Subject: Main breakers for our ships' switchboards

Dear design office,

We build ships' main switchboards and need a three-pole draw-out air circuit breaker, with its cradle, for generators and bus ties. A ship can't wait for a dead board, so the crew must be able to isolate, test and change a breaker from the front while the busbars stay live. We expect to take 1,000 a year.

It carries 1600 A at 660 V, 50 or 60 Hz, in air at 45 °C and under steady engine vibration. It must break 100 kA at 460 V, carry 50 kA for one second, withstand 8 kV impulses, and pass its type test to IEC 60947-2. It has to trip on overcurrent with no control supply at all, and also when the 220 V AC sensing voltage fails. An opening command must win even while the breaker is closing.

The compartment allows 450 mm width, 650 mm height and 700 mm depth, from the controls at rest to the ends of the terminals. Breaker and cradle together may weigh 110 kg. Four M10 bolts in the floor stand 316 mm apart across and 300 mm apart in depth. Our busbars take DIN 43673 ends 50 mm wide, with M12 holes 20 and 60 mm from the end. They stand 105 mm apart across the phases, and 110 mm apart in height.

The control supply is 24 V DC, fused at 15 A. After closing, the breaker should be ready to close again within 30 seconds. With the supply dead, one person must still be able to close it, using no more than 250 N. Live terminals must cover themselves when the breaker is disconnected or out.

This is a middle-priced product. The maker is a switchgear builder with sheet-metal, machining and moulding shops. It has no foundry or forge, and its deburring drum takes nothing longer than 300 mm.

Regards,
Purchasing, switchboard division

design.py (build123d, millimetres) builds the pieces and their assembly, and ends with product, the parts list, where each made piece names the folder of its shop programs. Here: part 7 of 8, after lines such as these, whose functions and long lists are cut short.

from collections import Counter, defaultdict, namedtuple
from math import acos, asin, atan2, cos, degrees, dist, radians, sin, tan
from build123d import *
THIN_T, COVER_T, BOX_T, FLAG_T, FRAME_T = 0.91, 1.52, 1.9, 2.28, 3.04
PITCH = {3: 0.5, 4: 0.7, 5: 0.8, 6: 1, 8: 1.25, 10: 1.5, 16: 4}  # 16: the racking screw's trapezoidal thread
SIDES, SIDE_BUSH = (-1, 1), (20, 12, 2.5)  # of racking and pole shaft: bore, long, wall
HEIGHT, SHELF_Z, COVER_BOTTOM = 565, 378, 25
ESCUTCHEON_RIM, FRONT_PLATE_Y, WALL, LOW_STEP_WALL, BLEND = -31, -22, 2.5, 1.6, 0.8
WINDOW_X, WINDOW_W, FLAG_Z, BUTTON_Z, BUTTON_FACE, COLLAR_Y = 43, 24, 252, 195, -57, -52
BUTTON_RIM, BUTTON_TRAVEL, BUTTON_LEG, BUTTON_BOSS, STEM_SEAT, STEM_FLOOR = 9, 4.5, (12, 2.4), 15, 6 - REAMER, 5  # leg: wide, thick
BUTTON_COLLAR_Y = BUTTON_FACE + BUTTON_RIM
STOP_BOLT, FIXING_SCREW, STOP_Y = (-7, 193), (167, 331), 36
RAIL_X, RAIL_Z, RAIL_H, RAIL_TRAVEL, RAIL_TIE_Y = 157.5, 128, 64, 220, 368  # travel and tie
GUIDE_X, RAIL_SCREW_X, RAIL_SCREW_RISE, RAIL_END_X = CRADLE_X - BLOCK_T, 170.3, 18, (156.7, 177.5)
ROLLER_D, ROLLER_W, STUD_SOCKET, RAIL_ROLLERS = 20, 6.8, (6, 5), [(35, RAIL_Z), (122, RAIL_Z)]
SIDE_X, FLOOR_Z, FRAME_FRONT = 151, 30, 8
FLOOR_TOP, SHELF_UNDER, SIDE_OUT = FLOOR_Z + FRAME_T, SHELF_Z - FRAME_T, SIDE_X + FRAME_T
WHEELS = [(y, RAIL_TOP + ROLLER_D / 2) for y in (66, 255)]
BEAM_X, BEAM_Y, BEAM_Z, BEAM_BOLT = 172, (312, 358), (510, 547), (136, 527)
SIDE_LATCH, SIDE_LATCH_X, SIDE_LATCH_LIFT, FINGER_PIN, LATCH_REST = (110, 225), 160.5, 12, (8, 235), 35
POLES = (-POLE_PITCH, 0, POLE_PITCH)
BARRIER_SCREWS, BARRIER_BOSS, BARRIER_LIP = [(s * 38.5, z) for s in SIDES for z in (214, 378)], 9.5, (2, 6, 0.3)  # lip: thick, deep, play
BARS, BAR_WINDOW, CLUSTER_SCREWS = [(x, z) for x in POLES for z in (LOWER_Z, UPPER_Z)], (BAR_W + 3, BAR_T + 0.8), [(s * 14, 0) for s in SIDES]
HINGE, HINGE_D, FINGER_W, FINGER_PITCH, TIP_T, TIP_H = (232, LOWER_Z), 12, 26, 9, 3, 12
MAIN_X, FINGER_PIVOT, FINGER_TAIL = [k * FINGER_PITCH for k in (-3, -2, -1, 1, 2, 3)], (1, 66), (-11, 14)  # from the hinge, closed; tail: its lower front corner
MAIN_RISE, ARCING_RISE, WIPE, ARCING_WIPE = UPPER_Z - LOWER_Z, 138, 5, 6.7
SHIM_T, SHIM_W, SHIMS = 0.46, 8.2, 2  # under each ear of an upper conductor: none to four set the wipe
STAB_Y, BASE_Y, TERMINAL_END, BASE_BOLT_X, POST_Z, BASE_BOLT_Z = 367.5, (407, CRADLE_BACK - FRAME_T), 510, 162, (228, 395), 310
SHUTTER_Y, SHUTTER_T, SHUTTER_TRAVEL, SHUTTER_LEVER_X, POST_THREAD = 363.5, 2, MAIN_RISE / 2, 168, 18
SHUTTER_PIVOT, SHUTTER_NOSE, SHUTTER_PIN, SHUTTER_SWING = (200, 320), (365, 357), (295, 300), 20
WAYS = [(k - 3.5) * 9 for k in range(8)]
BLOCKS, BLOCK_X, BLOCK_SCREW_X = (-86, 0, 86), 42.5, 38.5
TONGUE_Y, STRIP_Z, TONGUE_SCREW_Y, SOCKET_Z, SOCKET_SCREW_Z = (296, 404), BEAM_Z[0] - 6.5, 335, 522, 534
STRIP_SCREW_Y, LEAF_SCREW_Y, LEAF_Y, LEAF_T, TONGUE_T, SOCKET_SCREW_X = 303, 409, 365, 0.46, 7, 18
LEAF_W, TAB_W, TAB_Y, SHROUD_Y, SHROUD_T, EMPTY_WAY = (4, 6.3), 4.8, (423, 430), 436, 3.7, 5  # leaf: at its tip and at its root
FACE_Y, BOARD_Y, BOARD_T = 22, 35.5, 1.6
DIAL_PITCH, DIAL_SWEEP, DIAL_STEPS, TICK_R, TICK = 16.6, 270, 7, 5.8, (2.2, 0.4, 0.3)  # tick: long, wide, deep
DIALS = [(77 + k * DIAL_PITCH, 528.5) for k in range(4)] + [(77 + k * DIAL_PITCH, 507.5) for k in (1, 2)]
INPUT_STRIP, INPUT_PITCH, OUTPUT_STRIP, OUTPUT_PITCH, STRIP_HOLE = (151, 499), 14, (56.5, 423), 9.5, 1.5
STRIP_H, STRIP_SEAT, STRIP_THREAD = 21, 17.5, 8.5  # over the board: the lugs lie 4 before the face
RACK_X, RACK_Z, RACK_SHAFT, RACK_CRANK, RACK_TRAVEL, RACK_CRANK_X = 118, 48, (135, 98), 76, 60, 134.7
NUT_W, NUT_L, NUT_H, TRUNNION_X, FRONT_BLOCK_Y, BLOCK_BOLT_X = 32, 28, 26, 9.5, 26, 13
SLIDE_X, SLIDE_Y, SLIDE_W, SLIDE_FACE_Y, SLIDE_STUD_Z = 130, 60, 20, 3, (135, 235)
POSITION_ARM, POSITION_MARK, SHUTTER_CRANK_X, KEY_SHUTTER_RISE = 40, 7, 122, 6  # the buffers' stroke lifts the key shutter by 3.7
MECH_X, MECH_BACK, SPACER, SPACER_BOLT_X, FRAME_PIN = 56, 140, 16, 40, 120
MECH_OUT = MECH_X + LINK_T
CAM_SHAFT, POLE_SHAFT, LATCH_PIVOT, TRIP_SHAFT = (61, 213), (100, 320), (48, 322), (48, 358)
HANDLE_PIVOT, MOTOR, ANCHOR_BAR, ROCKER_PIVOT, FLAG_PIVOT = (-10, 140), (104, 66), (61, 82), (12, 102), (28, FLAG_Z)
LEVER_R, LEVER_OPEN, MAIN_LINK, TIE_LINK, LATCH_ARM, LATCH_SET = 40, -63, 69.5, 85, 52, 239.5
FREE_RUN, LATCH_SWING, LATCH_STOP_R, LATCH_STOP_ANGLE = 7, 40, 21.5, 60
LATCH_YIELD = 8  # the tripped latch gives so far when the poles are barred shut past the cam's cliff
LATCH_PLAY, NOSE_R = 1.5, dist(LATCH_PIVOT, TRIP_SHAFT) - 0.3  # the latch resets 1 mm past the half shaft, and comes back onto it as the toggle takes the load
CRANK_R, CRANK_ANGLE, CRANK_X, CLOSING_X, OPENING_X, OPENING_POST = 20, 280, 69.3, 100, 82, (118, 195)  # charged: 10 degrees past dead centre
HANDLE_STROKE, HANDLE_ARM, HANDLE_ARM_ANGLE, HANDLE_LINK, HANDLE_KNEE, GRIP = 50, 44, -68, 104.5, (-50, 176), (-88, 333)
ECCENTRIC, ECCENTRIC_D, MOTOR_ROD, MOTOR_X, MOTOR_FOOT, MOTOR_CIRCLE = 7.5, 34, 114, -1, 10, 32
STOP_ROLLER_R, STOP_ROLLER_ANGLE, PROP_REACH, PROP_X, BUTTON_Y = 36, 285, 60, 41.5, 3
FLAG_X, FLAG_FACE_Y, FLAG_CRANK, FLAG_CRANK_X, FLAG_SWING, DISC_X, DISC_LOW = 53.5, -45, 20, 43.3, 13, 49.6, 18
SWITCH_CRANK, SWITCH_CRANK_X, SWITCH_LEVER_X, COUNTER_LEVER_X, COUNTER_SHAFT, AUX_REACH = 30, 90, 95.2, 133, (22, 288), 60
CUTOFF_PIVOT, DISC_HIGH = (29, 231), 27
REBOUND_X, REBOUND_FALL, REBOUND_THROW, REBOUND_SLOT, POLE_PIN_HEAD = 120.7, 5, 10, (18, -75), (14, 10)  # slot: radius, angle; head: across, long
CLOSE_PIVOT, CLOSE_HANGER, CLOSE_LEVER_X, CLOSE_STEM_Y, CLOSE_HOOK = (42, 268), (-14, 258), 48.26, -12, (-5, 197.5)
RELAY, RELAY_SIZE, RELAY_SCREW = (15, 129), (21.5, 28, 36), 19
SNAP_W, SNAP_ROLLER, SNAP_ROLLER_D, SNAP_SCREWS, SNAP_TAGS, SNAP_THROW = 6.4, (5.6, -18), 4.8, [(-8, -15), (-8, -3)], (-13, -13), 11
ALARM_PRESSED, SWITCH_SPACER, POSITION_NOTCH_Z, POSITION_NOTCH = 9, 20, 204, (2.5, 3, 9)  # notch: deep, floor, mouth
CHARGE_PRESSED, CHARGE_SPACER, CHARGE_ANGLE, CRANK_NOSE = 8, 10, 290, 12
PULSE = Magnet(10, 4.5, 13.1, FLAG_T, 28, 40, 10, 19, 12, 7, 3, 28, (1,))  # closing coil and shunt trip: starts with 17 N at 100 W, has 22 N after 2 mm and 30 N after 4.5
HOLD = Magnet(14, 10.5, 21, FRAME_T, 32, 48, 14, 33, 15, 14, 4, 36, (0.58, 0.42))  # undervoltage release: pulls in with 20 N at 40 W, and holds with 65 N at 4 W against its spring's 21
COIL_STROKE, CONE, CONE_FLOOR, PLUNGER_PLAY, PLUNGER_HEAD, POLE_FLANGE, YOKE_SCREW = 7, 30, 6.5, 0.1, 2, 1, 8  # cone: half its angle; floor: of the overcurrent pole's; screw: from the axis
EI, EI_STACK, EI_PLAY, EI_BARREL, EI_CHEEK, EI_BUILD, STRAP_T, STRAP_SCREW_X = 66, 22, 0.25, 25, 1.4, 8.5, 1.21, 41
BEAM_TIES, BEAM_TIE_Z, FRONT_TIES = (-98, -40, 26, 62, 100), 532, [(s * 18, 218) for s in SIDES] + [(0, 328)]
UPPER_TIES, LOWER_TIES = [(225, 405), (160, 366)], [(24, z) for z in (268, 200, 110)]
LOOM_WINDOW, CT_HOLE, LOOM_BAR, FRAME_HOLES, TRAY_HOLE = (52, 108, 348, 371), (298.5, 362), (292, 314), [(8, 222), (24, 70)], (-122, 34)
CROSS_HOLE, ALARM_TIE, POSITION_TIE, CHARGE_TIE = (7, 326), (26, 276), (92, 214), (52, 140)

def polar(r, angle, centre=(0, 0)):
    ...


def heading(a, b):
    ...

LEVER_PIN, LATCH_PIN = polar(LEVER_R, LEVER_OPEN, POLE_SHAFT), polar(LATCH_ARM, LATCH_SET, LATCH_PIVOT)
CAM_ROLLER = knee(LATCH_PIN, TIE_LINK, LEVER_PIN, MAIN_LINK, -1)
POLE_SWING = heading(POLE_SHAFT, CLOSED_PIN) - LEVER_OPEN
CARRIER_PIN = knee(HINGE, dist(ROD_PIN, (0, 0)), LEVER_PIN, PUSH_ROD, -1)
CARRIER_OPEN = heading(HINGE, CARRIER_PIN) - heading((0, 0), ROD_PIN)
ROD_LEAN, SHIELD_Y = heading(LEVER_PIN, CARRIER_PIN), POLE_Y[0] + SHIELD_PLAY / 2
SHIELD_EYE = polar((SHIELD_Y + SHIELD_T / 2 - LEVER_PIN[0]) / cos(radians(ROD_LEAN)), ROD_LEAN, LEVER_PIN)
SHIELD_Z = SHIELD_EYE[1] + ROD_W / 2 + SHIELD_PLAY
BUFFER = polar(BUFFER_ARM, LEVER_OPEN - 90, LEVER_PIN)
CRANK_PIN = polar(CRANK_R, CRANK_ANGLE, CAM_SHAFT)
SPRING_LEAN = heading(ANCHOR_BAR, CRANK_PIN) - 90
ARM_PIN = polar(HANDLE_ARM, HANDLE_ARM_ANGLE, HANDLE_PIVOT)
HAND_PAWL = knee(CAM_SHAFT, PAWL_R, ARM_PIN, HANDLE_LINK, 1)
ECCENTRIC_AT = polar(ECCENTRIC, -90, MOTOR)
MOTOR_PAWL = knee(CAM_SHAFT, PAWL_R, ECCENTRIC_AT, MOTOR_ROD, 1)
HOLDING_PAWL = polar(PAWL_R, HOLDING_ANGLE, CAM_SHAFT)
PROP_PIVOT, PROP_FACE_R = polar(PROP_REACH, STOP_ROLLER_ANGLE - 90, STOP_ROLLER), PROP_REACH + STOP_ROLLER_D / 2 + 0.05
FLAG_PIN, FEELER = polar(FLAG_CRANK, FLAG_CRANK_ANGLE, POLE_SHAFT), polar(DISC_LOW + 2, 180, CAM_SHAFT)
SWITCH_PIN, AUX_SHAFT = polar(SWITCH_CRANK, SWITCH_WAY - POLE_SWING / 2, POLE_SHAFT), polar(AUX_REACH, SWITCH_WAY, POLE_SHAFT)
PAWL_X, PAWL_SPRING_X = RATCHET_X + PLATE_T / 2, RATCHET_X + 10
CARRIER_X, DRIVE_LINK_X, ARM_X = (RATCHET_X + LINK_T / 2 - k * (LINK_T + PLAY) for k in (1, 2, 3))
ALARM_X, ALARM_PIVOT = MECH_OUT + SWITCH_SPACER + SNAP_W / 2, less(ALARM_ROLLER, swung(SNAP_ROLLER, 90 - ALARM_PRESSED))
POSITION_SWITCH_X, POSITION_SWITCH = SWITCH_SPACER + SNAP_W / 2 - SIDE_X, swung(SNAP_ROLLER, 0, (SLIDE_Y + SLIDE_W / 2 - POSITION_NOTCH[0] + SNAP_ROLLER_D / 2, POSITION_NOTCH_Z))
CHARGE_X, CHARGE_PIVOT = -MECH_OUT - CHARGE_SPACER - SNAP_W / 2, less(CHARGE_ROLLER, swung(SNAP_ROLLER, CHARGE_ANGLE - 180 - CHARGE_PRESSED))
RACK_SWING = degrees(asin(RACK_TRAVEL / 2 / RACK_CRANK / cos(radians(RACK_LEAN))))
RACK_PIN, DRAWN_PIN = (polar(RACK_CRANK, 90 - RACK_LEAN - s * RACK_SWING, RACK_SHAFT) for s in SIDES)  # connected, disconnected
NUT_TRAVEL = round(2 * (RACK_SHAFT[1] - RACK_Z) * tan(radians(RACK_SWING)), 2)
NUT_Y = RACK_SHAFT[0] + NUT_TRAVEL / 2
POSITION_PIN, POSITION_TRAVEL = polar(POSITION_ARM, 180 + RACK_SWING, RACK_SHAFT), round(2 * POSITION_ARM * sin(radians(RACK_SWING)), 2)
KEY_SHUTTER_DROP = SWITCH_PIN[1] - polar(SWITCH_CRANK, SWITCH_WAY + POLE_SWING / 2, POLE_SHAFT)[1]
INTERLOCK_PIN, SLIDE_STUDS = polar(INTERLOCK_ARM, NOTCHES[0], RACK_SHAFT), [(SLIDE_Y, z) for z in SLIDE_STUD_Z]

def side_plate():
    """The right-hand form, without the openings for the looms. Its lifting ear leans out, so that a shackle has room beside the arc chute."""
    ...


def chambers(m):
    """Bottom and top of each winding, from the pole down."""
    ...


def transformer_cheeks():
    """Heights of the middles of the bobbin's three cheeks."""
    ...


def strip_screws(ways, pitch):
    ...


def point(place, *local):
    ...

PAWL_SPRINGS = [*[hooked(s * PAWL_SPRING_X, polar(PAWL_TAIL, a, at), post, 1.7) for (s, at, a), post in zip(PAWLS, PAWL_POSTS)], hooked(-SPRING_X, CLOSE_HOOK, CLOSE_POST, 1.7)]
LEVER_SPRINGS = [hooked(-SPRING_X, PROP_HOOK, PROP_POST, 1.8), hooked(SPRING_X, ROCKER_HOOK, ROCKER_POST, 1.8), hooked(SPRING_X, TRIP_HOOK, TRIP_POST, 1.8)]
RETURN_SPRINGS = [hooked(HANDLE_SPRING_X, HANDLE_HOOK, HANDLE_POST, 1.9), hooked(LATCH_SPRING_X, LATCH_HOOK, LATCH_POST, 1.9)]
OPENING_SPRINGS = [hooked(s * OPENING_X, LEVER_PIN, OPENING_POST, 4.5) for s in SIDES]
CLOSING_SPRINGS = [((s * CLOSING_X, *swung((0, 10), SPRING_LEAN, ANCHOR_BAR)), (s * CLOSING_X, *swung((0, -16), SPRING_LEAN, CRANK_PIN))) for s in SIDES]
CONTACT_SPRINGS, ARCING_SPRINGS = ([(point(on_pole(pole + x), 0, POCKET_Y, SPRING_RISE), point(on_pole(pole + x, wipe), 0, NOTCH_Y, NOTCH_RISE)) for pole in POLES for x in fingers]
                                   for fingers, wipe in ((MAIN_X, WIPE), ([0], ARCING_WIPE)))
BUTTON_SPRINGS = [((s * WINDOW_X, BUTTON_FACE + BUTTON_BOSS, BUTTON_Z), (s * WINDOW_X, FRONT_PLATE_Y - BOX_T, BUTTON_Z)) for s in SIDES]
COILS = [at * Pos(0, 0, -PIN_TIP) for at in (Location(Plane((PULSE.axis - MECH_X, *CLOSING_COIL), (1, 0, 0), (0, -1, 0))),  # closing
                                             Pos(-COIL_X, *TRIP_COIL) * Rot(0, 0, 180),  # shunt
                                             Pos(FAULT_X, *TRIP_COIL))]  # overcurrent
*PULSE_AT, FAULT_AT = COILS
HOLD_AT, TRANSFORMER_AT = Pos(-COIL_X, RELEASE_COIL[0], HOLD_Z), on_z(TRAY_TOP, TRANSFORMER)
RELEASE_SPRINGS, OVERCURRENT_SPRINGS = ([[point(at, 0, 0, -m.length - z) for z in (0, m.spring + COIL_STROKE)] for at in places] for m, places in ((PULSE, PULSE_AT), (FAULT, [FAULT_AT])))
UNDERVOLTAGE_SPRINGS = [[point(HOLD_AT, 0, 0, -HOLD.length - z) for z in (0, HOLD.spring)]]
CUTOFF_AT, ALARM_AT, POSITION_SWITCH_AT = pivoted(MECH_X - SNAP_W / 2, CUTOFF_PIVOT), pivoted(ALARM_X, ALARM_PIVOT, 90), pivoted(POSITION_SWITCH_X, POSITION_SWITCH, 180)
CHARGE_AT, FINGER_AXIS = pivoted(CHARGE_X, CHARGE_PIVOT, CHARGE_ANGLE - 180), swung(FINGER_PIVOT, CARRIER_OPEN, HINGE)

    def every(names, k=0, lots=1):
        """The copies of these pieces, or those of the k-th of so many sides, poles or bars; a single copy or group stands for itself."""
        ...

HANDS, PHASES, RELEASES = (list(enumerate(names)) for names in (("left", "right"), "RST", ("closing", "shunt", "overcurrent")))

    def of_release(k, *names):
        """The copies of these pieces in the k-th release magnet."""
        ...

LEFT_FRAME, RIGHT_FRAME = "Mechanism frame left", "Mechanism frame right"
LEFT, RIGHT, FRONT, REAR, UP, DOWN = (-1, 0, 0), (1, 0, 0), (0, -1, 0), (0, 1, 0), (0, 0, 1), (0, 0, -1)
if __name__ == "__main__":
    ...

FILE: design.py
    def hinge(body, on, x, at, *span, axis=RIGHT, **more):
        return {"name": body, "type": "hinge", "on": on, "moves": body, "at": (x, *at), "axis": axis, **({"range": span} if span else {}), **more}

    def slide(body, on, at, axis, *span, **more):
        return {"name": body, "type": "slide", "on": on, "moves": body, "at": at, "axis": axis, "range": span, **more}

    def pinned(first, second, x, at, slot=None):
        return {"between": [first, second], "at": (x, *at), "axis": RIGHT, **({"type": "slot", "along": (0, *polar(1, slot))} if slot else {})}

    def follows(joint, copy, others, way):
        return {"joint": joint, "between": [copy, *every(others)], "toward": way}

    def stop(joint, at, *pair):
        return {"joint": joint, "at": at, "between": pair}

    RACK_TURNS, UNSCREWED, FIXING_TURNS = NUT_TRAVEL / PITCH[16] * 360, 6.5 * 360, 9 * 360
    UNFIXED = {f"{side} fixing screw": FIXING_TURNS for _, side in HANDS}
    UNLOCKED = {**UNFIXED, "racking screw": RACK_TURNS, **{f"{side} side latch": -SIDE_LATCH_LIFT for _, side in HANDS}, **{f"{side} rail screw": UNSCREWED for _, side in HANDS}}
    CLOSED, ROD_WAY = {"closing coil": COIL_STROKE, "pole shaft": POLE_SWING, "trip latch": LATCH_PLAY}, (0, *polar(1, SPRING_LEAN + 90))
    joints = [
        slide("rails", "cradle", (0, *RAIL_ROLLERS[0]), FRONT, 0, RAIL_TRAVEL, after=UNLOCKED),
        slide("breaker", "rails", (0, *WHEELS[0]), FRONT, 0, RACK_TRAVEL, lifts_off=True),
        hinge("racking screw", "breaker", RACK_X, (FRONT_BLOCK_Y, RACK_Z), 0, RACK_TURNS, axis=REAR, after=UNFIXED),
        slide("racking nut", "breaker", (RACK_X, NUT_Y, RACK_Z), FRONT, 0, NUT_TRAVEL),
        hinge("racking shaft", "breaker", 0, RACK_SHAFT, -2 * RACK_SWING, 0),
        slide("position flag", "breaker", (-SLIDE_X, *SLIDE_STUDS[0]), UP, 0, POSITION_TRAVEL),
        slide("key shutter", "breaker", (SLIDE_X, *SLIDE_STUDS[0]), UP, -KEY_SHUTTER_DROP, KEY_SHUTTER_RISE),
        slide("shutter", "cradle", (0, SHUTTER_Y, BASE_BOLT_Z), UP, -SHUTTER_TRAVEL, 0),
        hinge("cam shaft", "breaker", 0, CAM_SHAFT, 0, 360, after=CLOSED),  # closes the poles, and recharges with them closed
        hinge("anchor bar", "breaker", 0, ANCHOR_BAR, -7.5, 11),
        hinge("handle", "breaker", 0, HANDLE_PIVOT, 0, HANDLE_STROKE),
        hinge("handle link", "handle", -DRIVE_LINK_X, ARM_PIN, -51, 0),
        hinge("hand carrier", "breaker", -CARRIER_X, CAM_SHAFT, 0, 36),
        hinge("motor", "breaker", 0, MOTOR),
        hinge("motor rod", "motor", DRIVE_LINK_X, ECCENTRIC_AT),
        hinge("motor carrier", "breaker", CARRIER_X, CAM_SHAFT, -1, 16),
        hinge("hand pawl", "hand carrier", -PAWL_X, HAND_PAWL, -15, 2),
        hinge("motor pawl", "motor carrier", PAWL_X, MOTOR_PAWL, -15, 2),
        hinge("holding pawl", "breaker", -PAWL_X, HOLDING_PAWL, -10, 7),
        hinge("prop", "breaker", -PROP_X, PROP_PIVOT, -9.5, 0),
        hinge("close lever", "breaker", -CLOSE_LEVER_X, CLOSE_PIVOT, -17, 0),
        hinge("close tongue", "close lever", -PROP_X, CLOSE_HANGER, -1, 22),
        hinge("trip rocker", "breaker", PROP_X, ROCKER_PIVOT, -2.5, 0),
        hinge("trip shaft", "breaker", 0, TRIP_SHAFT, 0, 21),
        hinge("trip latch", "breaker", 0, LATCH_PIVOT, 0, LATCH_SWING, after={"open button": BUTTON_TRAVEL, "pole shaft": 0}),
        hinge("tie link", "trip latch", 0, LATCH_PIN, -41, 23),
        hinge("main link", "tie link", 0, CAM_ROLLER, -28, 31),
        hinge("pole shaft", "breaker", 0, POLE_SHAFT, 0, POLE_SWING, after={"closing coil": COIL_STROKE, "shunt coil": COIL_STROKE, "cam shaft": FREE_RUN, "trip latch": LATCH_YIELD}),
        hinge("contact flag", "breaker", FLAG_X, FLAG_PIVOT, -FLAG_SWING, 0),
        hinge("charge flag", "breaker", -FLAG_X, FLAG_PIVOT, -15, 0),
        hinge("auxiliary switch", "breaker", -SWITCH_LEVER_X, AUX_SHAFT, -45, 0),
        hinge("counter", "breaker", COUNTER_LEVER_X, COUNTER_SHAFT, -27, 0),
        hinge("motor switch", "breaker", DISC_X, CUTOFF_PIVOT, -SNAP_THROW, 0),
        hinge("alarm switch", "breaker", ALARM_X, ALARM_PIVOT, ALARM_PRESSED - SNAP_THROW, ALARM_PRESSED),
        hinge("charge switch", "breaker", CHARGE_X, CHARGE_PIVOT, CHARGE_PRESSED - SNAP_THROW, CHARGE_PRESSED),
        hinge("interlock switch", "breaker", POSITION_SWITCH_X, POSITION_SWITCH, -SNAP_THROW, 0),
        hinge("rebound latch", "breaker", -REBOUND_X, BUFFER, -REBOUND_FALL, REBOUND_THROW, holds_by="load", after=CLOSED),  # thrown by the pole's pin, and falls by its weight
        slide("close button", "breaker", (-WINDOW_X, BUTTON_COLLAR_Y, BUTTON_Z), REAR, 0, BUTTON_TRAVEL),
        slide("open button", "breaker", (WINDOW_X, BUTTON_COLLAR_Y, BUTTON_Z), REAR, 0, BUTTON_TRAVEL),
        *[slide(f"{name} coil", "breaker", point(COILS[k], 0, 0, -PULSE.length), tuple(COILS[k].z_axis.direction), 0, COIL_STROKE) for k, name in RELEASES],
        slide("undervoltage coil", "breaker", point(HOLD_AT, 0, 0, -HOLD.length), DOWN, 0, COIL_STROKE),
        *[hinge(f"dial {k + 1}", "breaker", x, (BOARD_Y, z), -DIAL_SWEEP / 2, DIAL_SWEEP / 2, axis=REAR, holds_by=[f"Dial-{k + 1}", f"Dial switch-{k + 1}"]) for k, (x, z) in enumerate(DIALS)]]
    stops = [
        stop("rails", 0, "Rail end-2", "Guide bar-2"), stop("rails", RAIL_TRAVEL, "Rail-2", "Rail roller-4"),
        stop("breaker", 0, "Fixing lug-2", "Stop block-2"), stop("racking nut", 0, "Racking nut-1", "Stop collar-1"), stop("racking nut", NUT_TRAVEL, "Racking nut-1", "Racking screw-1"),
        *[stop("position flag", at, "Position flag-1", "Slide stud-1") for at in (0, POSITION_TRAVEL)], *[stop("key shutter", at, "Key shutter-1", "Slide stud-3") for at in (-KEY_SHUTTER_DROP, KEY_SHUTTER_RISE)],
        stop("handle", 0, "Stop arm-1", "Handle stop-1"), stop("handle", HANDLE_STROKE, "Stop arm-1", "Handle stop-1"),
        stop("trip latch", 0, "Trip latch-1", "Latch stop-1"), stop("trip latch", LATCH_SWING, "Trip latch-1", "Latch stop-1"), stop("pole shaft", 0, "Pole lever-3", "Buffer-2"),
        stop("trip shaft", 0, "Trip bar-1", "Mechanism frame right-1"), stop("prop", 0, "Prop-1", "Prop stop-1"),
        stop("close button", BUTTON_TRAVEL, "Button-1", "Front plate-1"), stop("open button", BUTTON_TRAVEL, "Button-2", "Front plate-1"),
        *[stop(f"{name} coil", 0, f"Push pin-{k + 1}", *of_release(k, "pole")) for k, name in RELEASES],
        *[stop(f"{name} coil", COIL_STROKE, *of_release(k, "plunger", "pole")) for k, name in RELEASES],
        stop("undervoltage coil", 0, "Undervoltage plunger-1", "Undervoltage pole-1"), stop("undervoltage coil", COIL_STROKE, "Undervoltage plunger-1", "Release tray-1"),
        *[stop("rebound latch", at, "Rebound latch-1", "Rebound stud-1") for at in (-REBOUND_FALL, REBOUND_THROW)]]
    loops = [
        pinned("racking shaft", "racking nut", RACK_CRANK_X, (NUT_Y, RACK_Z), 90 + RACK_SWING), pinned("rails", "racking shaft", RAIL_X, RACK_PIN, 90),
        pinned("position flag", "racking shaft", BOX_T / 2 - SLIDE_X, POSITION_PIN, 180),
        pinned("handle link", "hand carrier", -DRIVE_LINK_X, HAND_PAWL), pinned("motor rod", "motor carrier", DRIVE_LINK_X, MOTOR_PAWL),
        pinned("main link", "pole shaft", 0, LEVER_PIN), pinned("contact flag", "pole shaft", FLAG_X, FLAG_PIN, heading(FLAG_PIVOT, FLAG_PIN)),
        *[pinned(body, "pole shaft", x - 1, SWITCH_PIN, heading(at, SWITCH_PIN)) for x, body, at in ((-SWITCH_LEVER_X, "auxiliary switch", AUX_SHAFT), (COUNTER_LEVER_X, "counter", COUNTER_SHAFT))]]
    followers = [
        follows("hand pawl", "Pawl-1", "Ratchet-1", 1), follows("motor pawl", "Pawl-2", "Ratchet-2", 1), follows("holding pawl", "Pawl-3", "Ratchet-1", 1),
        follows("close lever", "Close lever-1", "Flag driver-1", 1), follows("close tongue", "Close tongue-1", "Close stem, Front plate", -1),
        follows("prop", "Prop-1", "Close tongue, Push pin-1, Stop roller", 1), follows("trip rocker", "Trip rocker-1", "Button stem, Interlock roller-1", 1),
        follows("key shutter", "Key shutter-1", "Slide driver-2", -1),
        follows("trip shaft", "Trip bar-1", "Trip rocker-1, Push pin-2, Push pin-3, Plunger stem", -1),
        follows("alarm switch", "Alarm switch lever-1", "Overcurrent plunger", 1), follows("interlock switch", "Interlock switch lever-1", "Position flag", 1),
        follows("charge flag", "Feeler-1", "Charge disc-1", 1), follows("motor switch", "Motor switch lever-1", "Charge disc-2", 1),
        follows("charge switch", "Charge switch lever-1", "Spring crank-1", 1)]
    for (k, side), s in zip(HANDS, SIDES):
        joints += [
            {**hinge(f"{side} rail screw", "cradle", s * RAIL_SCREW_X, (0, RAIL_Z + RAIL_SCREW_RISE), 0, UNSCREWED, axis=FRONT, comes_out=True), "type": "screw", "pitch": PITCH[6]},
            {**hinge(f"{side} fixing screw", "cradle", s * FIXING_SCREW[0], (STOP_Y, FIXING_SCREW[1]), 0, FIXING_TURNS, axis=FRONT, comes_out=True), "type": "screw", "pitch": PITCH[8]},
            hinge(f"{side} side latch", "breaker", s * SIDE_LATCH_X, SIDE_LATCH, -SIDE_LATCH_LIFT, 0, holds_by="hand"),
            hinge(f"{side} shutter lever", "cradle", s * SHUTTER_LEVER_X, SHUTTER_PIVOT, -SHUTTER_SWING, 0),
            slide(f"{side} spring rod", "anchor bar", (s * CLOSING_X, *ANCHOR_BAR), ROD_WAY, -0.5, 2 * CRANK_R)]
        stops += [stop(f"{side} side latch", at, f"Side latch-{k + 1}", f"Side latch rest-{k + 1}") for at in (-SIDE_LATCH_LIFT, 0)]
        stops += [stop(f"{side} shutter lever", -SHUTTER_SWING, f"Shutter lever-{k + 1}", f"Shutter rest-{k + 1}")]
        loops += [pinned(f"{side} spring rod", "cam shaft", s * CLOSING_X, CRANK_PIN)]
        followers += [follows(f"{side} shutter lever", f"Shutter lever-{k + 1}", f"Shutter pin-{k + 1}", -1)]
    followers += [follows("shutter", "Shutter-1", "Shutter lever-2", -1)]
    for (k, phase), x in zip(PHASES, POLES):
        joints += [
            hinge(f"push rod {phase}", "pole shaft", x, LEVER_PIN, -64.5, 0), hinge(f"carrier {phase}", "breaker", x, HINGE, -CARRIER_OPEN - 0.1, 0),
            hinge(f"main fingers {phase}", f"carrier {phase}", x, FINGER_AXIS, 0, WIPE + 0.5), hinge(f"arcing finger {phase}", f"carrier {phase}", x, FINGER_AXIS, 0, ARCING_WIPE + 0.5),
            slide(f"shield {phase}", "breaker", (x, SHIELD_Y, SHIELD_Z), UP, -0.5, 24)]
        loops += [pinned(f"push rod {phase}", f"carrier {phase}", x, CARRIER_PIN), pinned(f"push rod {phase}", f"shield {phase}", x, SHIELD_EYE, ROD_LEAN)]  # the shield's hole slides along the rod
        followers += [follows(f"main fingers {phase}", every("Main tip", k, 3)[0], f"Fixed main tip-{k + 1}", -1),
                      follows(f"arcing finger {phase}", f"Arcing tip-{k + 1}", f"Fixed arcing tip-{k + 1}", -1)]

    def sprung(name, ends, pairs):
        return [{"copy": copy, "from": [first, a], "to": [second, b]} for copy, (a, b), (first, second) in zip(every(name), ends, pairs)]

    springs = [
        *sprung("Pawl spring", PAWL_SPRINGS, [("hand pawl", "hand carrier"), ("motor pawl", "motor carrier"), ("holding pawl", "breaker"), ("close tongue", "breaker")]),
        *sprung("Lever spring", LEVER_SPRINGS, [(body, "breaker") for body in ("prop", "trip rocker", "trip shaft")]),
        *sprung("Return spring", RETURN_SPRINGS, [(body, "breaker") for body in ("handle", "trip latch")]),
        *sprung("Button spring", BUTTON_SPRINGS, [(body, "breaker") for body in ("close button", "open button")]),
        *sprung("Release spring, Overcurrent spring", RELEASE_SPRINGS + OVERCURRENT_SPRINGS, [("breaker", f"{name} coil") for _, name in RELEASES]),
        *sprung("Undervoltage spring", UNDERVOLTAGE_SPRINGS, [("breaker", "undervoltage coil")]),
        *sprung("Opening spring", OPENING_SPRINGS, [("pole shaft", "breaker")] * 2),
        *sprung("Closing spring", CLOSING_SPRINGS, [("anchor bar", f"{side} spring rod") for _, side in HANDS]),
        *sprung("Contact spring", CONTACT_SPRINGS, [(f"carrier {phase}", f"main fingers {phase}") for _, phase in PHASES for _ in MAIN_X]),
        *sprung("Arcing spring", ARCING_SPRINGS, [(f"carrier {phase}", f"arcing finger {phase}") for _, phase in PHASES])]


    def put(way, travel, *lots, of=(0, 1)):
        return [{"put": every(lot, *of), "from": way, "travel": travel} for lot in lots]

    def led(lot, *path, of=(0, 1)):
        return [{"put": every(lot, *of), "path": path}]

    def sideways(travel, *lots, way=1):
        """At both sides, from outside or (way -1) from inside."""
        return [step for lot in lots for k, s in enumerate(SIDES) for step in put((s * way, 0, 0), travel, lot, of=(k, 2))]

    def within(reach, onward, *lots):
        """At both sides, from between the side walls."""
        return [step for lot in lots for k, s in enumerate(SIDES) for step in led(lot, (-s * reach, 0, 0), onward, of=(k, 2))]

    def group(name, first, *steps, of=(0, 1)):
        return [{"group": name, "steps": [{"put": every(first, *of)}, *[step for some in steps for step in some]]}]

    def pole(k):
        of, n = (k, 3), k + 1
        fingers = zip(every("Main finger, Arcing finger", *of), every("Main tip, Arcing tip", *of))
        return [
            *group(f"fixed contact {n}", "Upper conductor", put(UP, 40, "Arcing block", of=of), put(FRONT, 20, "Fixed main tip, Fixed arcing tip", of=of), put(UP, 120, "Arc runner", "Runner screw", of=of), of=of),
            *group(f"carrier {n}", "Contact carrier", put(UP, 60, "Spring seat", of=of), put((0, *polar(1, 180 + CARRIER_OPEN)), 40, "Seat screw", "Push rod", of=of), put(LEFT, 90, "Rod pin", of=of),
                   put((0, *polar(1, CARRIER_OPEN)), 70, "Contact spring, Arcing spring", of=of), of=of),
            *group(f"moving contact {n}", "Lower conductor", put(FRONT, 80, "Main braid, Arcing braid", of=of),
                   *[group(f"tipped {finger}", finger, put(REAR, 80, tip)) + led(f"@tipped {finger}", (0, 5, 5), (0, 0, 170)) for finger, tip in fingers],
                   put(FRONT, 100, "Finger washer", "Finger shim", of=of), put((0, *polar(1, 180 + CARRIER_OPEN)), 150, f"@carrier {n}"), put(LEFT, 90, "Hinge pin, Finger pivot, Finger stop", of=of), of=of),
            *group(f"pole {n}", "Pole housing", put(REAR, 20, "Housing insert, CT insert", of=of), *[put(FRONT, 130, "Contact shim", of=(k * SHIMS + j, 3 * SHIMS)) for j in range(SHIMS)],
                   put(FRONT, 220, f"@fixed contact {n}", f"@moving contact {n}"), put(REAR, 100, "Conductor washer", "Conductor screw", of=of), of=of),
            *put(FRONT, 260, f"@pole {n}")]

    def transformer(k):
        of, n = (k, 3), k + 1
        return [*group(f"wound core {n}", "CT core", [{"put": every("CT winding", *of), "in_place": "wound"}], of=of),
                *group(f"transformer {n}", "CT case", put(REAR, 40, f"@wound core {n}"), [{"put": every("CT potting", *of), "in_place": "poured"}], of=of), *put(REAR, 90, f"@transformer {n}")]

    def cluster(k):
        fingers = every("Cluster finger", k, len(BARS))
        steps = [{"put": fingers[half * 8 + j:half * 8 + 8:2], "path": [(0, 0, s * 3.25), (0, 70, 0)]} for half, s in enumerate(SIDES) for j in (0, 1)]
        return group(f"cluster {k + 1}", "Cluster frame", steps, put(REAR, 50, "Cluster spring", of=(k, len(BARS))), of=(k, len(BARS))) + put(REAR, 80, f"@cluster {k + 1}")

    def chute(k):
        of, n = (k, 3), k + 1
        left, right = every("Chute wall", *of)
        return [*group(f"stack {n}", left, put(RIGHT, 90, "Splitter, Front runner", "Baffle", right, of=of), put(UP, 40, "Divider", of=of)),
                *group(f"chute {n}", "Chute body", put(UP, 140, f"@stack {n}", "Chute cap", "Cap screw", of=of), of=of), *put(UP, 170, f"@chute {n}")]

    def magnet(name, kind, place, windings, pin, of=(0, 1)):
        side, ahead, behind = (tuple(way) for way in (place.x_axis.direction, place.z_axis.direction, -place.z_axis.direction))
        return group(f"{name} coil", f"{kind} bobbin", [{"put": every(windings, *of), "in_place": "wound"}], of=of) + group(
            f"{name} magnet", f"{kind} yoke", put(side, 40, f"@{name} coil"), put(ahead, 30, f"{kind} pole", of=of), put(behind, 70, f"{kind} spring", f"{kind} plunger", of=of),
            put(behind if kind == "Undervoltage" else ahead, 30, pin), of=of)

    mechanism = group(
        "mechanism", RIGHT_FRAME,
        put(LEFT, 250, "Cam bush-2, Eccentric bush, Lever stud-2, Frame hook pin-2, Frame hook pin-3, Handle stop, Handle post, Flag stud-2, Handle pin, Latch pin, Latch stop, Frame spacer, Thrust bar",
            "Motor switch, Motor switch lever", "Motor switch screw"),
        put(RIGHT, 80, "Pole bush-2, Trip bearing-2, Opening post-2, Frame grommet-4, Handle stop washer", "Handle stop nut"), put(RIGHT, 80, "Thrust pin", of=(1, 4)), put(RIGHT, 80, "Spacer screw", of=(1, 2)),
        group("rocker", "Trip rocker", put(RIGHT, 20, "Lever hook pin-2")),
        put(LEFT, 250, "Contact flag", "@rocker", "Trip shaft", "Lever spring-2"), led("Flag clip-2, Lever clip-2", (0, 0, 12), (-130, 0, 0)),
        group("pole shaft", "Pole shaft", put(RIGHT, 250, "Flag crank-1", "Pole lever-2", "Flag crank-2", "Flag driver-2"), put(LEFT, 130, "Flag driver-1"),
              put((0, *polar(1, LEVER_OPEN + 90)), 70, "Pole lever pin-2, Flag crank pin")),
        group("latch", "Trip latch", put(LEFT, 40, "Latch hook pin")),
        *[group(f"pawl {n}", f"Pawl-{n}", put(way, 20, f"Pawl hook pin-{n}")) for n, way in ((1, LEFT), (2, RIGHT), (3, LEFT))],
        *[group(f"pawl carrier {n}", f"Pawl carrier-{n}", put(way, 40, f"Carrier hook pin-{n}", f"@pawl {n}", f"Pawl pin-{n}", f"Pawl spring-{n}")) for n, way in ((1, LEFT), (2, RIGHT))],
        group("handle", "Handle hub", put(LEFT, 60, "Handle arm"), put(RIGHT, 60, "Stop arm", "Handle hook pin"), put((0, *polar(1, heading(HANDLE_PIVOT, HANDLE_KNEE))), 30, "Handle")),
        put(LEFT, 250, "Cam shaft", "Charge disc-2", "Outer sleeve-2", "Ratchet-2", "@pawl carrier 2", "Inner sleeve-2", "Motor rod", "Eccentric"), led("Pawl clip-2", (0, 0, 12), (-160, 0, 0)),
        put(LEFT, 250, "Latch spacer-2", "Main link-2", "Tie link-2", "@pole shaft", "@latch", "Closing cam", "Cam roller", "Tie link-1", "Latch link pin", "Main link-1", "Toggle pin-1", "Latch spacer-1"),
        led("Toggle clip-1", (0, 0, 18), (2, 0, 0), (0, 90, 0)), led("Toggle clip-3", (0, 0, 15), (0, -90, 0)),
        put(LEFT, 250, "@handle", "Return spring-1", "Handle link", "Arm pin", "Inner sleeve-1", "@pawl carrier 1"), led("Arm clip, Pawl clip-1", (0, 0, 12), (4, 0, 0), (0, 160, 0)),
        group("stop roller", "Stop roller", put(LEFT, 20, "Stop bearing")),
        put(LEFT, 250, "Ratchet-1", "Outer sleeve-1", "Stop roller stud", "@stop roller"), led("Stop roller clip", (0, 0, 12), (-130, 0, 0)),
        group("keyed motor", "Motor, Motor shaft", put(REAR, 30, "Motor key")),
        group("motor", "Motor block", put(RIGHT, 30, "Motor bush"), put(LEFT, 40, "@keyed motor"), put(RIGHT, 40, "Motor screw")),
        put(LEFT, 250, "Charge disc-1", "@motor"), led("Set screw", (0, 0, 20), (0, 60, 0)),
        group("prop", "Prop", put(LEFT, 20, "Lever hook pin-1")),
        group("close lever", "Close lever", put(RIGHT, 30, "Tongue stud", "Close tongue"), put(LEFT, 20, "Lever hook pin-4"), led("Close clip-2", (0, 0, 12), (20, 0, 0))),
        group("charge flag", "Charge flag", put(LEFT, 20, "Feeler")),
        *[magnet(name, "Release", COILS[k], "Release winding", f"Push pin-{k + 1}", of=(k, 2)) for k, name in RELEASES[:2]],
        magnet("overcurrent", "Overcurrent", FAULT_AT, "Overcurrent winding", "Push pin-3"),
        group("left frame", LEFT_FRAME, put(RIGHT, 90, "Cam bush-1, Pawl stud, Holding hook pin, Lever stud-1, Frame hook pin-1, Frame hook pin-4, Latch post, Flag stud-1, Prop stop, Close lever stud"),
              put(LEFT, 80, "Pole bush-1, Trip bearing-1, Opening post-1, Frame grommet-1, Frame grommet-2, Frame grommet-3, Stud washer-4", "Stud nut-4"),
              put(RIGHT, 90, "@charge flag", "@prop", "@pawl 3", "Pawl spring-3, Lever spring-1", "@closing magnet"),
              led("Flag clip-1, Lever clip-1, Pawl stud clip", (0, 0, 12), (60, 0, 0)), put(LEFT, 80, "Solenoid screw", of=(0, 3)),
              put(RIGHT, 90, "@close lever", "Pawl spring-4"), led("Close clip-1", (0, 0, 12), (60, 0, 0)),
              put(LEFT, 80, "Charge spacer", "Charge switch, Charge switch lever", "Anti-pump relay", "Charge switch screw, Relay screw")),
        put(LEFT, 250, "@left frame", "Anchor bar"), put(LEFT, 120, "Thrust pin", of=(0, 4)), put(LEFT, 120, "Spacer screw", of=(0, 2)), put(UP, 100, "Return spring-2"),
        sideways(100, "Spring crank"), put((0, *polar(1, CRANK_ANGLE - 90)), 200, "Crank cross pin"),
        *[group(f"spring rod {n}", f"Spring head-{n}", put(tuple(-c for c in ROD_WAY), 30, f"Guide rod-{n}")) for n in (1, 2)],
        put(ROD_WAY, 360, "Spring cup", "Closing spring", "@spring rod 1", "@spring rod 2"), put(FRONT, 200, "Crank spacer"),
        sideways(100, "Crank stud"),
        *[put((s, 0, 0), 110, f"@{name} magnet") + led("Solenoid screw", (-s * 20, 0, 0), (0, 6, 3), (0, 0, 100), of=(k, 3)) for (k, name), s in zip(RELEASES[1:], SIDES)],
        put(RIGHT, 110, "Switch spacer-3, Switch spacer-4", "Alarm switch, Alarm switch lever", "Switch screw-3, Switch screw-4"),
        group("trip bar", "Trip bar", put(RIGHT, 30, "Lever hook pin-3")), put(UP, 60, "@trip bar", "Trip bar screw"), put(FRONT, 80, "Lever spring-3"),
        put(LEFT, 90, "Switch crank-1", "Switch driver", "Pole lever-1"), put(RIGHT, 90, "Pole lever-3", "Switch crank-2", "Slide driver-2"),
        put((0, *polar(1, LEVER_OPEN + 90)), 80, "Pole lever pin-1, Pole lever pin-3, Switch crank pin"),
        group("front plate", "Front plate", put(UP, 20, "Guide pin"), put(REAR, 40, "Escutcheon nut")), led("@front plate", (0, -24, 0), (0, 0, 290)), sideways(110, "Front plate screw"))

    racking_gear = [
        *group("racking nut", "Racking nut", sideways(20, "Trunnion"), put(FRONT, 70, "Racking screw"), put(REAR, 40, "Stop collar"), put(UP, 30, "Collar pin")),
        *group("racking gear", "Racking shaft", put(LEFT, 40, "Racking crank"), put(RIGHT, 130, "Interlock crank", "Racking fork", "Racking bell crank"), sideways(40, "Racking pin"), put(LEFT, 40, "Slide driver-1"),
               put((0, *polar(1, RACK_SWING - 90)), 40, "@racking nut"))]

    poles = group(
        "poles", "Cross member-1", *[pole(k) for k, _ in PHASES], put(REAR, 100, "Cross member-2", "Housing bolt"),
        group("barrier", "Pole barrier", put(UP, 190, "Rod shield")), led("@barrier", (0, -BARRIER_LIP[1] - 0.5, 0), (0, *polar(-45, ROD_LEAN))), put(FRONT, 70, "Barrier screw"),
        *[transformer(k) for k, _ in PHASES], put(REAR, 90, "CT screw"), *[cluster(k) for k in range(len(BARS))], put(REAR, 60, "Cluster bush", "Cluster screw"))

    def side_plate(k, side):
        out, of = (SIDES[k], 0, 0), (k, 2)
        return group(f"{side} latch", "Side latch", put(out, 20, "Finger pin", of=of), of=of) + group(
            f"{side} side plate", f"Side plate {side}", put(out, 50, "Fixing lug, Side latch stud, Side latch rest, Shutter pin, Side bush", "Wheel washer", "Wheel", "Wheel stud", of=of),
            put((-out[0], 0, 0), 40, "Wheel nut, Slide stud", of=of), put((-out[0], 0, 0), 60, "Buffer bar", of=of), put(out, 40, "Stud washer", "Stud nut", of=(k, 4)),
            put(out, 40, f"@{side} latch"), led("Side latch clip", (0, 0, 12), (20 * out[0], 0, 0), of=of),
            led("Beam nut", (0, -6, 0), (0, 0, 30), of=of),
            [*put(RIGHT, 50, "Side grommet"), *put(LEFT, 110, "Key shutter", "Buffer-2")] if k else [
                *put(RIGHT, 70, "Rebound stud, Switch spacer-1, Switch spacer-2"), *put(LEFT, 30, "Stud washer-3, Blade stud", "Stud nut-3"),
                *put(RIGHT, 110, "Rebound latch", "Interlock switch, Interlock switch lever", "Switch screw-1, Switch screw-2"),
                *led("Rebound clip", (0, 12, 0), (80, 0, 0)), *put(RIGHT, 110, "Buffer washer", "Buffer-1"),
                *put(RIGHT, 70, "Auxiliary switch, Auxiliary lever"), *put(LEFT, 40, "Auxiliary screw")])

    def hood_nuts(k):
        return led("Hood nut", (-6 * SIDES[k % 2], 0, 0), (0, -140, 0), of=(k, 4))

    breaker = group(
        "breaker", "Floor", within(6, (0, 0, 30), "Floor nut"), put(UP, 50, "Front block"), mechanism, put(UP, 400, "@mechanism"), racking_gear, put(REAR, 220, "@racking gear", "Rear block"), put(DOWN, 30, "Block bolt, Floor bolt"),
        put(RIGHT, 140, "Interlock roller"), led("Interlock clip", (0, 0, 12), (0, 120, 0)),
        poles, *[side_plate(*hand) for hand in HANDS],
        put(RIGHT, 120, "@right side plate"), led("@poles", (0, 40, 0), (0, 240, 40)),
        led("Toggle pin-2", (-36, 0, 0), (0, 11, 0), (0, 0, -145), (0, 280, 0)), put(LEFT, 320, "Loom bar", "@left side plate"), sideways(120, "Outer pole pin"),
        led("Toggle clip-2", (0, 0, -145), (0, 290, 0)), led("Outer pole clip", (0, 0, 15), (0, 10, 0), (0, 0, 260)), put(UP, 380, "Opening spring"),
        led("Position flag", (5, 0, 0), (0, -210, 0)), led("Slide clip", (0, 0, 12), (0, 22, 0), (0, 0, 430)),
        group("shelf", "Shelf", within(6, (0, 0, -40), "Shelf nut"), put(DOWN, 50, "Tray nut"), put(REAR, 140, "Lower cover nut")),
        led("Counter, Counter lever", (4.5, 0, 0), (0, 0, 280)), put(UP, 280, "@shelf"), put(UP, 280, "Thrust pin", of=(1, 2)), put(UP, 280, "Shelf bolt", "Chute bar"),
        put(FRONT, 120, "Counter screw"), sideways(60, "Side pin", "Side bolt", "Cross member bolt", "Floor screw"),
        put(RIGHT, 60, "Thrust bolt"), *[led(lot, (15, 0, 0), (0, 240, 0)) for lot in ("Earth blade", "Blade washer", "Blade nut")],
        magnet("undervoltage", "Undervoltage", HOLD_AT, "Pickup winding, Holding winding", "Plunger stem"),
        group("transformer", "Transformer bobbin", [{"put": every("Primary winding, Secondary winding"), "in_place": "wound"}], put(UP, 50, "E core"), put(DOWN, 20, "I core")),
        group("trip tray", "Trip tray", hood_nuts(2), hood_nuts(3), led("Bonding nut", (-6, 0, 0), (0, -140, 0))),
        group("release tray", "Release tray", hood_nuts(0), hood_nuts(1), put(DOWN, 10, "Transformer nut"),
              put(UP, 200, "Coil bracket", "Tray grommet", "@undervoltage magnet"), led("Undervoltage screw", (-20, 0, 0), (0, 0, 200)),
              put(UP, 200, "@transformer", "Transformer strap", "Transformer screw")),
        put(UP, 220, "@release tray", "@trip tray", "Tray screw"), put(FRONT, 240, "Release pillar, Trip pillar"), led("Pillar screw", (0, 12, 0), (0, 0, 160)),
        group("trip board", "Trip board", *[put(FRONT, 30, "Dial switch, Dial", of=(k, len(DIALS))) for k in range(len(DIALS))], put(FRONT, 30, "Input strip, Output strip", "Toothed washer-1", "Input screw, Output screw")),
        put(FRONT, 240, "Release board", "Release board screw", "@trip board", "Face spacer", "Trip face", "Face screw"),
        group("release hood", "Release hood", put(LEFT, 20, "Cover bracket-1"), put(REAR, 140, "Upper cover nut-1"), put(DOWN, 200, "Roof nut")),
        group("trip hood", "Trip hood", put(RIGHT, 20, "Cover bracket-2"), put(REAR, 140, "Upper cover nut-2")), put(UP, 200, "@release hood", "@trip hood"),
        *[led("Hood screw", (12 * SIDES[k % 2], 0, 0), (0, 0, 200), of=(k, 4)) for k in range(4)], put(RIGHT, 40, "Toothed washer-2", "Bonding screw"),
        *[chute(k) for k, _ in PHASES], put(UP, 180, "Chute washer, Cap washer", "Chute screw, Chute bolt"),
        *[group(f"tongue {k + 1}", "Control tongue", put(UP, 20, "Strip insert", "Control strip", "Strip screw", of=(k, 3)), of=(k, 3)) for k in range(3)],
        group("beam", "Top beam", led("Tongue nut", (0, 0, 6), (0, 40, 0)), put(DOWN, 30, "@tongue 1", "@tongue 2", "@tongue 3", "Tongue screw")), put(REAR, 140, "@beam", "Beam bolt"),
        group("left cover", "Lower cover left", put(FRONT, 10, "Upper strap, Lower strap")),
        group("upper cover", "Upper cover", put(REAR, 60, "Clinch nut", "Pocket"), put(FRONT, 20, "Rating plate, Pane", "Plate screw")),
        put(FRONT, 160, "Lower cover right", "@left cover", "@upper cover", "Earthing washer", "Lower cover screw"),
        *[put(way, travel, "Cover screw", of=(k, 3)) for k, (way, travel) in enumerate(((FRONT, 160), (FRONT, 160), (UP, 20)))],
        *[group(f"button {n}", f"Button-{n}", put(REAR, 60, stem, f"Button spring-{n}")) for n, stem in ((1, "Close stem"), (2, "Button stem"))], put(FRONT, 110, "@button 1", "@button 2"),
        led("Escutcheon", (0, -20, 0), (0, 0, 40), (0, -70, 0)), put(FRONT, 90, "Escutcheon screw"),
        led("Grip", (0, *polar(25, heading(HANDLE_KNEE, GRIP))), (0, -30, 0)), put(LEFT, 220, "Grip pin"))

    def cradle_side(k, side):
        return group(f"{side} cradle side", f"Cradle side {side}", put((-SIDES[k], 0, 0), 50, "Guide bar, Stop block, Wheel guide, Shutter stud, Shutter rest", of=(k, 2)),
                     put(REAR, 20, "Terminal base nut", of=(k, 2))) + put((SIDES[k], 0, 0), 50, f"@{side} cradle side")

    order = [
        {"put": every("Cradle base")}, *put(FRONT, 40, "Base bow"), *put(DOWN, 20, "Jaw stud"), *put(UP, 90, "Earth leaf", "Leaf clamp", "Jaw nut"),
        *cradle_side(*HANDS[0]), *cradle_side(*HANDS[1]), *within(50, (0, 0, 560), "Base bolt"), *sideways(30, "Base nut"),
        *led("Earth bolt", (30, 0, 0), (0, 0, 560)), *put(LEFT, 30, "Earth washer", "Earth nut"),
        *[step for n in (1, 2) for step in group(f"rail {n}", f"Rail-{n}", put(FRONT, 20, f"Rail end-{n}"))], *put(FRONT, 420, "@rail 1", "@rail 2"), *within(30, (0, 0, 460), "Rail roller", "Rail stud"),
        *group("terminals", "Terminal base", put(FRONT, 120, "Terminal"), put(REAR, 130, "Terminal washer", "Terminal screw")), *put(UP, 390, "@terminals"),
        *led("Shutter post, Terminal base washer", (0, -25, 0), (0, 0, 380)), *led("Terminal base bolt", (0, -80, 0), (0, 0, 380)),
        *led("Shutter", (0, -8, 0), (0, 0, 390)), *led("Shutter clip", (0, 0, 12), (0, -10, 0), (0, 0, 380)),
        *[step for k, s in enumerate(SIDES) for step in led(f"Shutter lever-{k + 1}", (-s * 7, 0, 0), (0, -10, 0), (0, 0, 300))], *put(UP, 290, "Shutter lever clip"),
        *[step for k in range(3) for step in group(f"socket {k + 1}", "Control socket", put(REAR, 20, "Socket insert", of=(k, 3)), put(DOWN, 30, "Leaf insert", "Control leaf", "Leaf screw", of=(k, 3)), of=(k, 3))],
        *group("top rail", "Top rail", within(6, (0, 0, -30), "Top rail nut"), put(DOWN, 80, "@socket 1", "@socket 2", "@socket 3"), put(REAR, 40, "Socket screw")), *put(UP, 100, "@top rail"), *sideways(30, "Top rail bolt"),
        *breaker,
        {"put": ["@breaker"], "path": [(0, -130, 0), (0, 0, 50), (0, -150, 0), (0, 0, 520)], "aside": {copy: (0, -RAIL_TRAVEL, 0) for copy in every("Rail, Rail end")}},  # lowered onto the drawn-out rails
        *put(FRONT, 220, "Keeper"), *sideways(40, "Keeper bolt"), *put(REAR, 160, "Rail tie"), *sideways(60, "Tie bolt"), *put(FRONT, 120, "Stop nut-3, Stop nut-4", "Rail screw nut", "Rail screw"),
        *[step for k, side in HANDS for step in group(f"{side} fixing", "Fixing screw", put(REAR, 50, "Fixing nut", "Fixing washer", of=(k, 2)), of=(k, 2))],
        *put(FRONT, 150, "@left fixing", "@right fixing"), *put(LEFT, 50, "Stop nut-1"), *put(RIGHT, 50, "Stop nut-2"), *sideways(50, "Stop bolt")]

    # Wiring. All supplies come from the switchboard over the 23 sliding contacts, in blocks a, b and c:
    # a1, a2: 24 V DC 2.8 A for the motor, through its cut-off switch; a3, a2 and a4, a5: 24 V DC 4.2 A pulses for the closing and the shunt coil, each through its
    # auxiliary contact; a6 stays empty beside a7, a8: 220 V AC 0.1 A for the undervoltage unit's transformer, whose board feeds the
    # pickup and the holding winding; b1 to c7: five changeovers for signals; c8: the overcurrent alarm, a pulse, fed from a1.
    # The close command passes the charge switch, the anti-pump relay's break contact and the interlock switch. As the springs discharge, the charge switch cuts the coil off
    # and picks the relay up, which holds itself until the command is taken away: one command, one closing.
    # The trip unit is powered by the three 5 A transformers, and fires the overcurrent coil from its output strip.
    # The switchboard has the supplies' fuses. The wires of the coils' 60 ms pulses are listed with their 0.5 A rms

    def end(on, by, at, out, **more):
        return {"on": on, "by": by, "at": at, "out": out, **more}

    def lugs(on, by, places, out, stud, empty=None):
        middle = [sum(c) / len(places) for c in zip(*places)]
        return end(on, by, middle, out, row=stud, pins={str(k + 1): at for k, at in enumerate(places) if k != empty})

    def tags(switch, place):
        return end(switch, "solder", point(place, 0, *SNAP_TAGS), tuple(-place.y_axis.direction), row=tuple(place.z_axis.direction), pitch=8)

    def tails(copy, place, m, k, way):
        """The two ends of a magnet's winding, at its side."""
        return end(copy, "solder", point(place, 0, way * m.coil / 2, sum(chambers(m)[k]) / 2), tuple(place.y_axis.direction * way), row=tuple(place.z_axis.direction), pitch=4)

    def transformer_tails(copy, k):
        return end(copy, "solder", point(TRANSFORMER_AT, 0, -EI_BARREL / 2 - EI_BUILD, sum(transformer_cheeks()[k:k + 2]) / 2), FRONT, row=RIGHT, pitch=5)

    def tie(on, at, along):
        return {"tie": on, "at": at, "along": along}

    def run(*via, cover="white ties"):
        return {"via": via, "cover": cover, "dressed": True}

    FINE, HEAVY, LOOM_Y, INSIDE = "0.75 mm2 black", "1.5 mm2 black", (BEAM_Y[0] - 8, BEAM_Y[0] - 7), 4 - SIDE_X  # the loom is thicker at the left
    SIGNALS = [f"{block}.{k + 1}" for block in "bc" for k in range(len(WAYS))][:15]
    control_loom = {
        "name": "Control", "after": "Beam bolt-1",
        "ends": {**{block: lugs(f"Control tongue-{k + 1}", "ring M3", [(BLOCKS[k] + x, STRIP_SCREW_Y, STRIP_Z + THIN_T) for x in WAYS], (0, -0.8, 0.6), UP, None if k else EMPTY_WAY)
                    for k, block in enumerate("abc")},
                 "aux": end("Auxiliary switch-1", "Mini-Fit 2x10", (-124, AUX_SHAFT[0] - 8, AUX_SHAFT[1] + 14), UP, row=RIGHT, fitted_in_place=True),
                 "motor": end("Motor-1", "solder", (MOTOR_X - 123, *MOTOR), LEFT, row=REAR, pitch=27.6),
                 "cutoff": tags("Motor switch-1", CUTOFF_AT), "alarm": tags("Alarm switch-1", ALARM_AT), "interlock": tags("Interlock switch-1", POSITION_SWITCH_AT),
                 "charge": tags("Charge switch-1", CHARGE_AT * Pos(0, 0, 4.5)), "relay": end("Anti-pump relay-1", "solder", (-MECH_OUT - RELAY_SIZE[2], *RELAY), LEFT, row=UP, pitch=4.5),
                 **{name: tails(f"Release winding-{k + 1}", COILS[k], PULSE, 0, way) for (k, name), way in zip(RELEASES, SIDES)},
                 "primary": transformer_tails("Primary winding-1", 0)},
        "holds": {**{f"t{k + 1}": tie("Top beam-1", (x, LOOM_Y[x > 0], BEAM_TIE_Z), RIGHT) for k, x in enumerate(BEAM_TIES)},
                  **{f"u{k + 1}": tie("Side plate left-1", (-SIDE_OUT - 8, *at), FRONT) for k, at in enumerate(UPPER_TIES)},
                  **{f"v{k + 1}": tie("Side plate left-1", (INSIDE, *at), DOWN) for k, at in enumerate(LOWER_TIES)},
                  **{f"w{k + 1}": tie("Front plate-1", (x, FRONT_PLATE_Y + 2.5, z), RIGHT) for k, (x, z) in enumerate(FRONT_TIES)},
                  "x": tie("Side plate left-1", (INSIDE, *POSITION_TIE), REAR), "y": tie("Mechanism frame right-1", (MECH_OUT + 3.5, *ALARM_TIE), REAR),
                  "z": tie("Mechanism frame left-1", (-MECH_OUT - 3.5, *CHARGE_TIE), REAR),
                  "fan": {"at": (-132, 58, 356), "along": (0.6, -0.8, 0)}, "split": {"at": (-122, 17, 108), "along": UP}},
        "runs": [run("a", 36, (-83, 293, 526), "t1"), run("b", 50, "t2"), run("c", 58, (117, 290, 525), "t5"), *[run(f"t{k + 1}", BEAM_TIES[k] - BEAM_TIES[k - 1], f"t{k}") for k in range(1, len(BEAM_TIES))],
                 run("t1", 217, (-125, 299, 538), (-148, 295, 538), (-163, 275, 520), (-164, 262, 440), "u1", 80, "u2", 114, (-166, 120, 358), (-152, 80, 356), "fan"),
                 run("fan", 43, "aux"), run("fan", 77, (-95, 36, 345), "shunt"), run("fan", 76, (*TRAY_HOLE, SHELF_Z), "primary"),
                 run("fan", 121, (-135, 20, 350), (-144, 18, 300), "v1", 68, "v2", 90, "v3", 110, (-143, 55, 66), "motor"),
                 run("v2", 180, (-122, 22, 180), (-92, 15, 196), (-76, 9, 219), (-MECH_X, *FRAME_HOLES[0]), (-36, 6, 224), (-31, -13, 220), "w1", 36, "w2", 55, (45, -8, 218), "cutoff"),
                 run("fan", 166, (-102, 24, 334), (-80, 9, 327), (-MECH_X, *CROSS_HOLE), "w3", 137, (MECH_X, *CROSS_HOLE), (76, 7, 312), (70, 8, 284), "y", 64, (78, 48, 260), "alarm"),
                 run("v1", 104, (-144, 34, 226), (-146, 60, 214), "x", 49, (-138, 112, 206), "interlock"),
                 run("v3", 45, (-134, 20, 92), "split", 34, "relay"), run("split", 114, (-118, 20, 148), (-85, 24, 154), (-68, 34, 146), "z", 40, "charge"),
                 run("v3", 154, (-120, 24, 70), (-MECH_X, *FRAME_HOLES[1]), "closing")],
        "wires": [["motor +", "a.1", "cutoff.1", FINE, 2.8], ["motor run", "cutoff.2", "motor.1", FINE, 2.8], ["motor -", "a.2", "motor.2", FINE, 2.8],
                  ["close +", "a.3", "relay.1", FINE, 0.5], ["close +", "relay.1", "charge.1", FINE, 0.5], ["charged", "charge.2", "relay.3", FINE, 0.5],
                  ["discharged", "charge.3", "relay.2", FINE, 0.1], ["discharged", "charge.3", "relay.5", FINE, 0.1], ["motor -", "relay.6", "motor.2", FINE, 0.1],
                  ["close once", "relay.4", "aux.16", FINE, 0.5], ["close free", "aux.17", "interlock.1", FINE, 0.5], ["close coil", "interlock.2", "closing.1", FINE, 0.5],
                  ["motor -", "a.2", "closing.2", FINE, 0.5], ["motor +", "a.1", "alarm.1", FINE, 0.5], ["alarm", "alarm.2", "c.8", FINE, 0.5],
                  ["shunt +", "a.4", "aux.18", FINE, 0.5], ["shunt coil", "aux.19", "shunt.1", FINE, 0.5], ["shunt -", "a.5", "shunt.2", FINE, 0.5],
                  ["sense 1", "a.7", "primary.1", FINE, 0.1], ["sense 2", "a.8", "primary.2", FINE, 0.1],
                  *[[f"signal {k // 3 + 1}{'cab'[k % 3]}", way, f"aux.{k + 1}", FINE, 1] for k, way in enumerate(SIGNALS)]]}
    INPUTS = [(INPUT_STRIP[0], BOARD_Y - STRIP_SEAT, INPUT_STRIP[1] - z) for z, _ in strip_screws(7, INPUT_PITCH)]
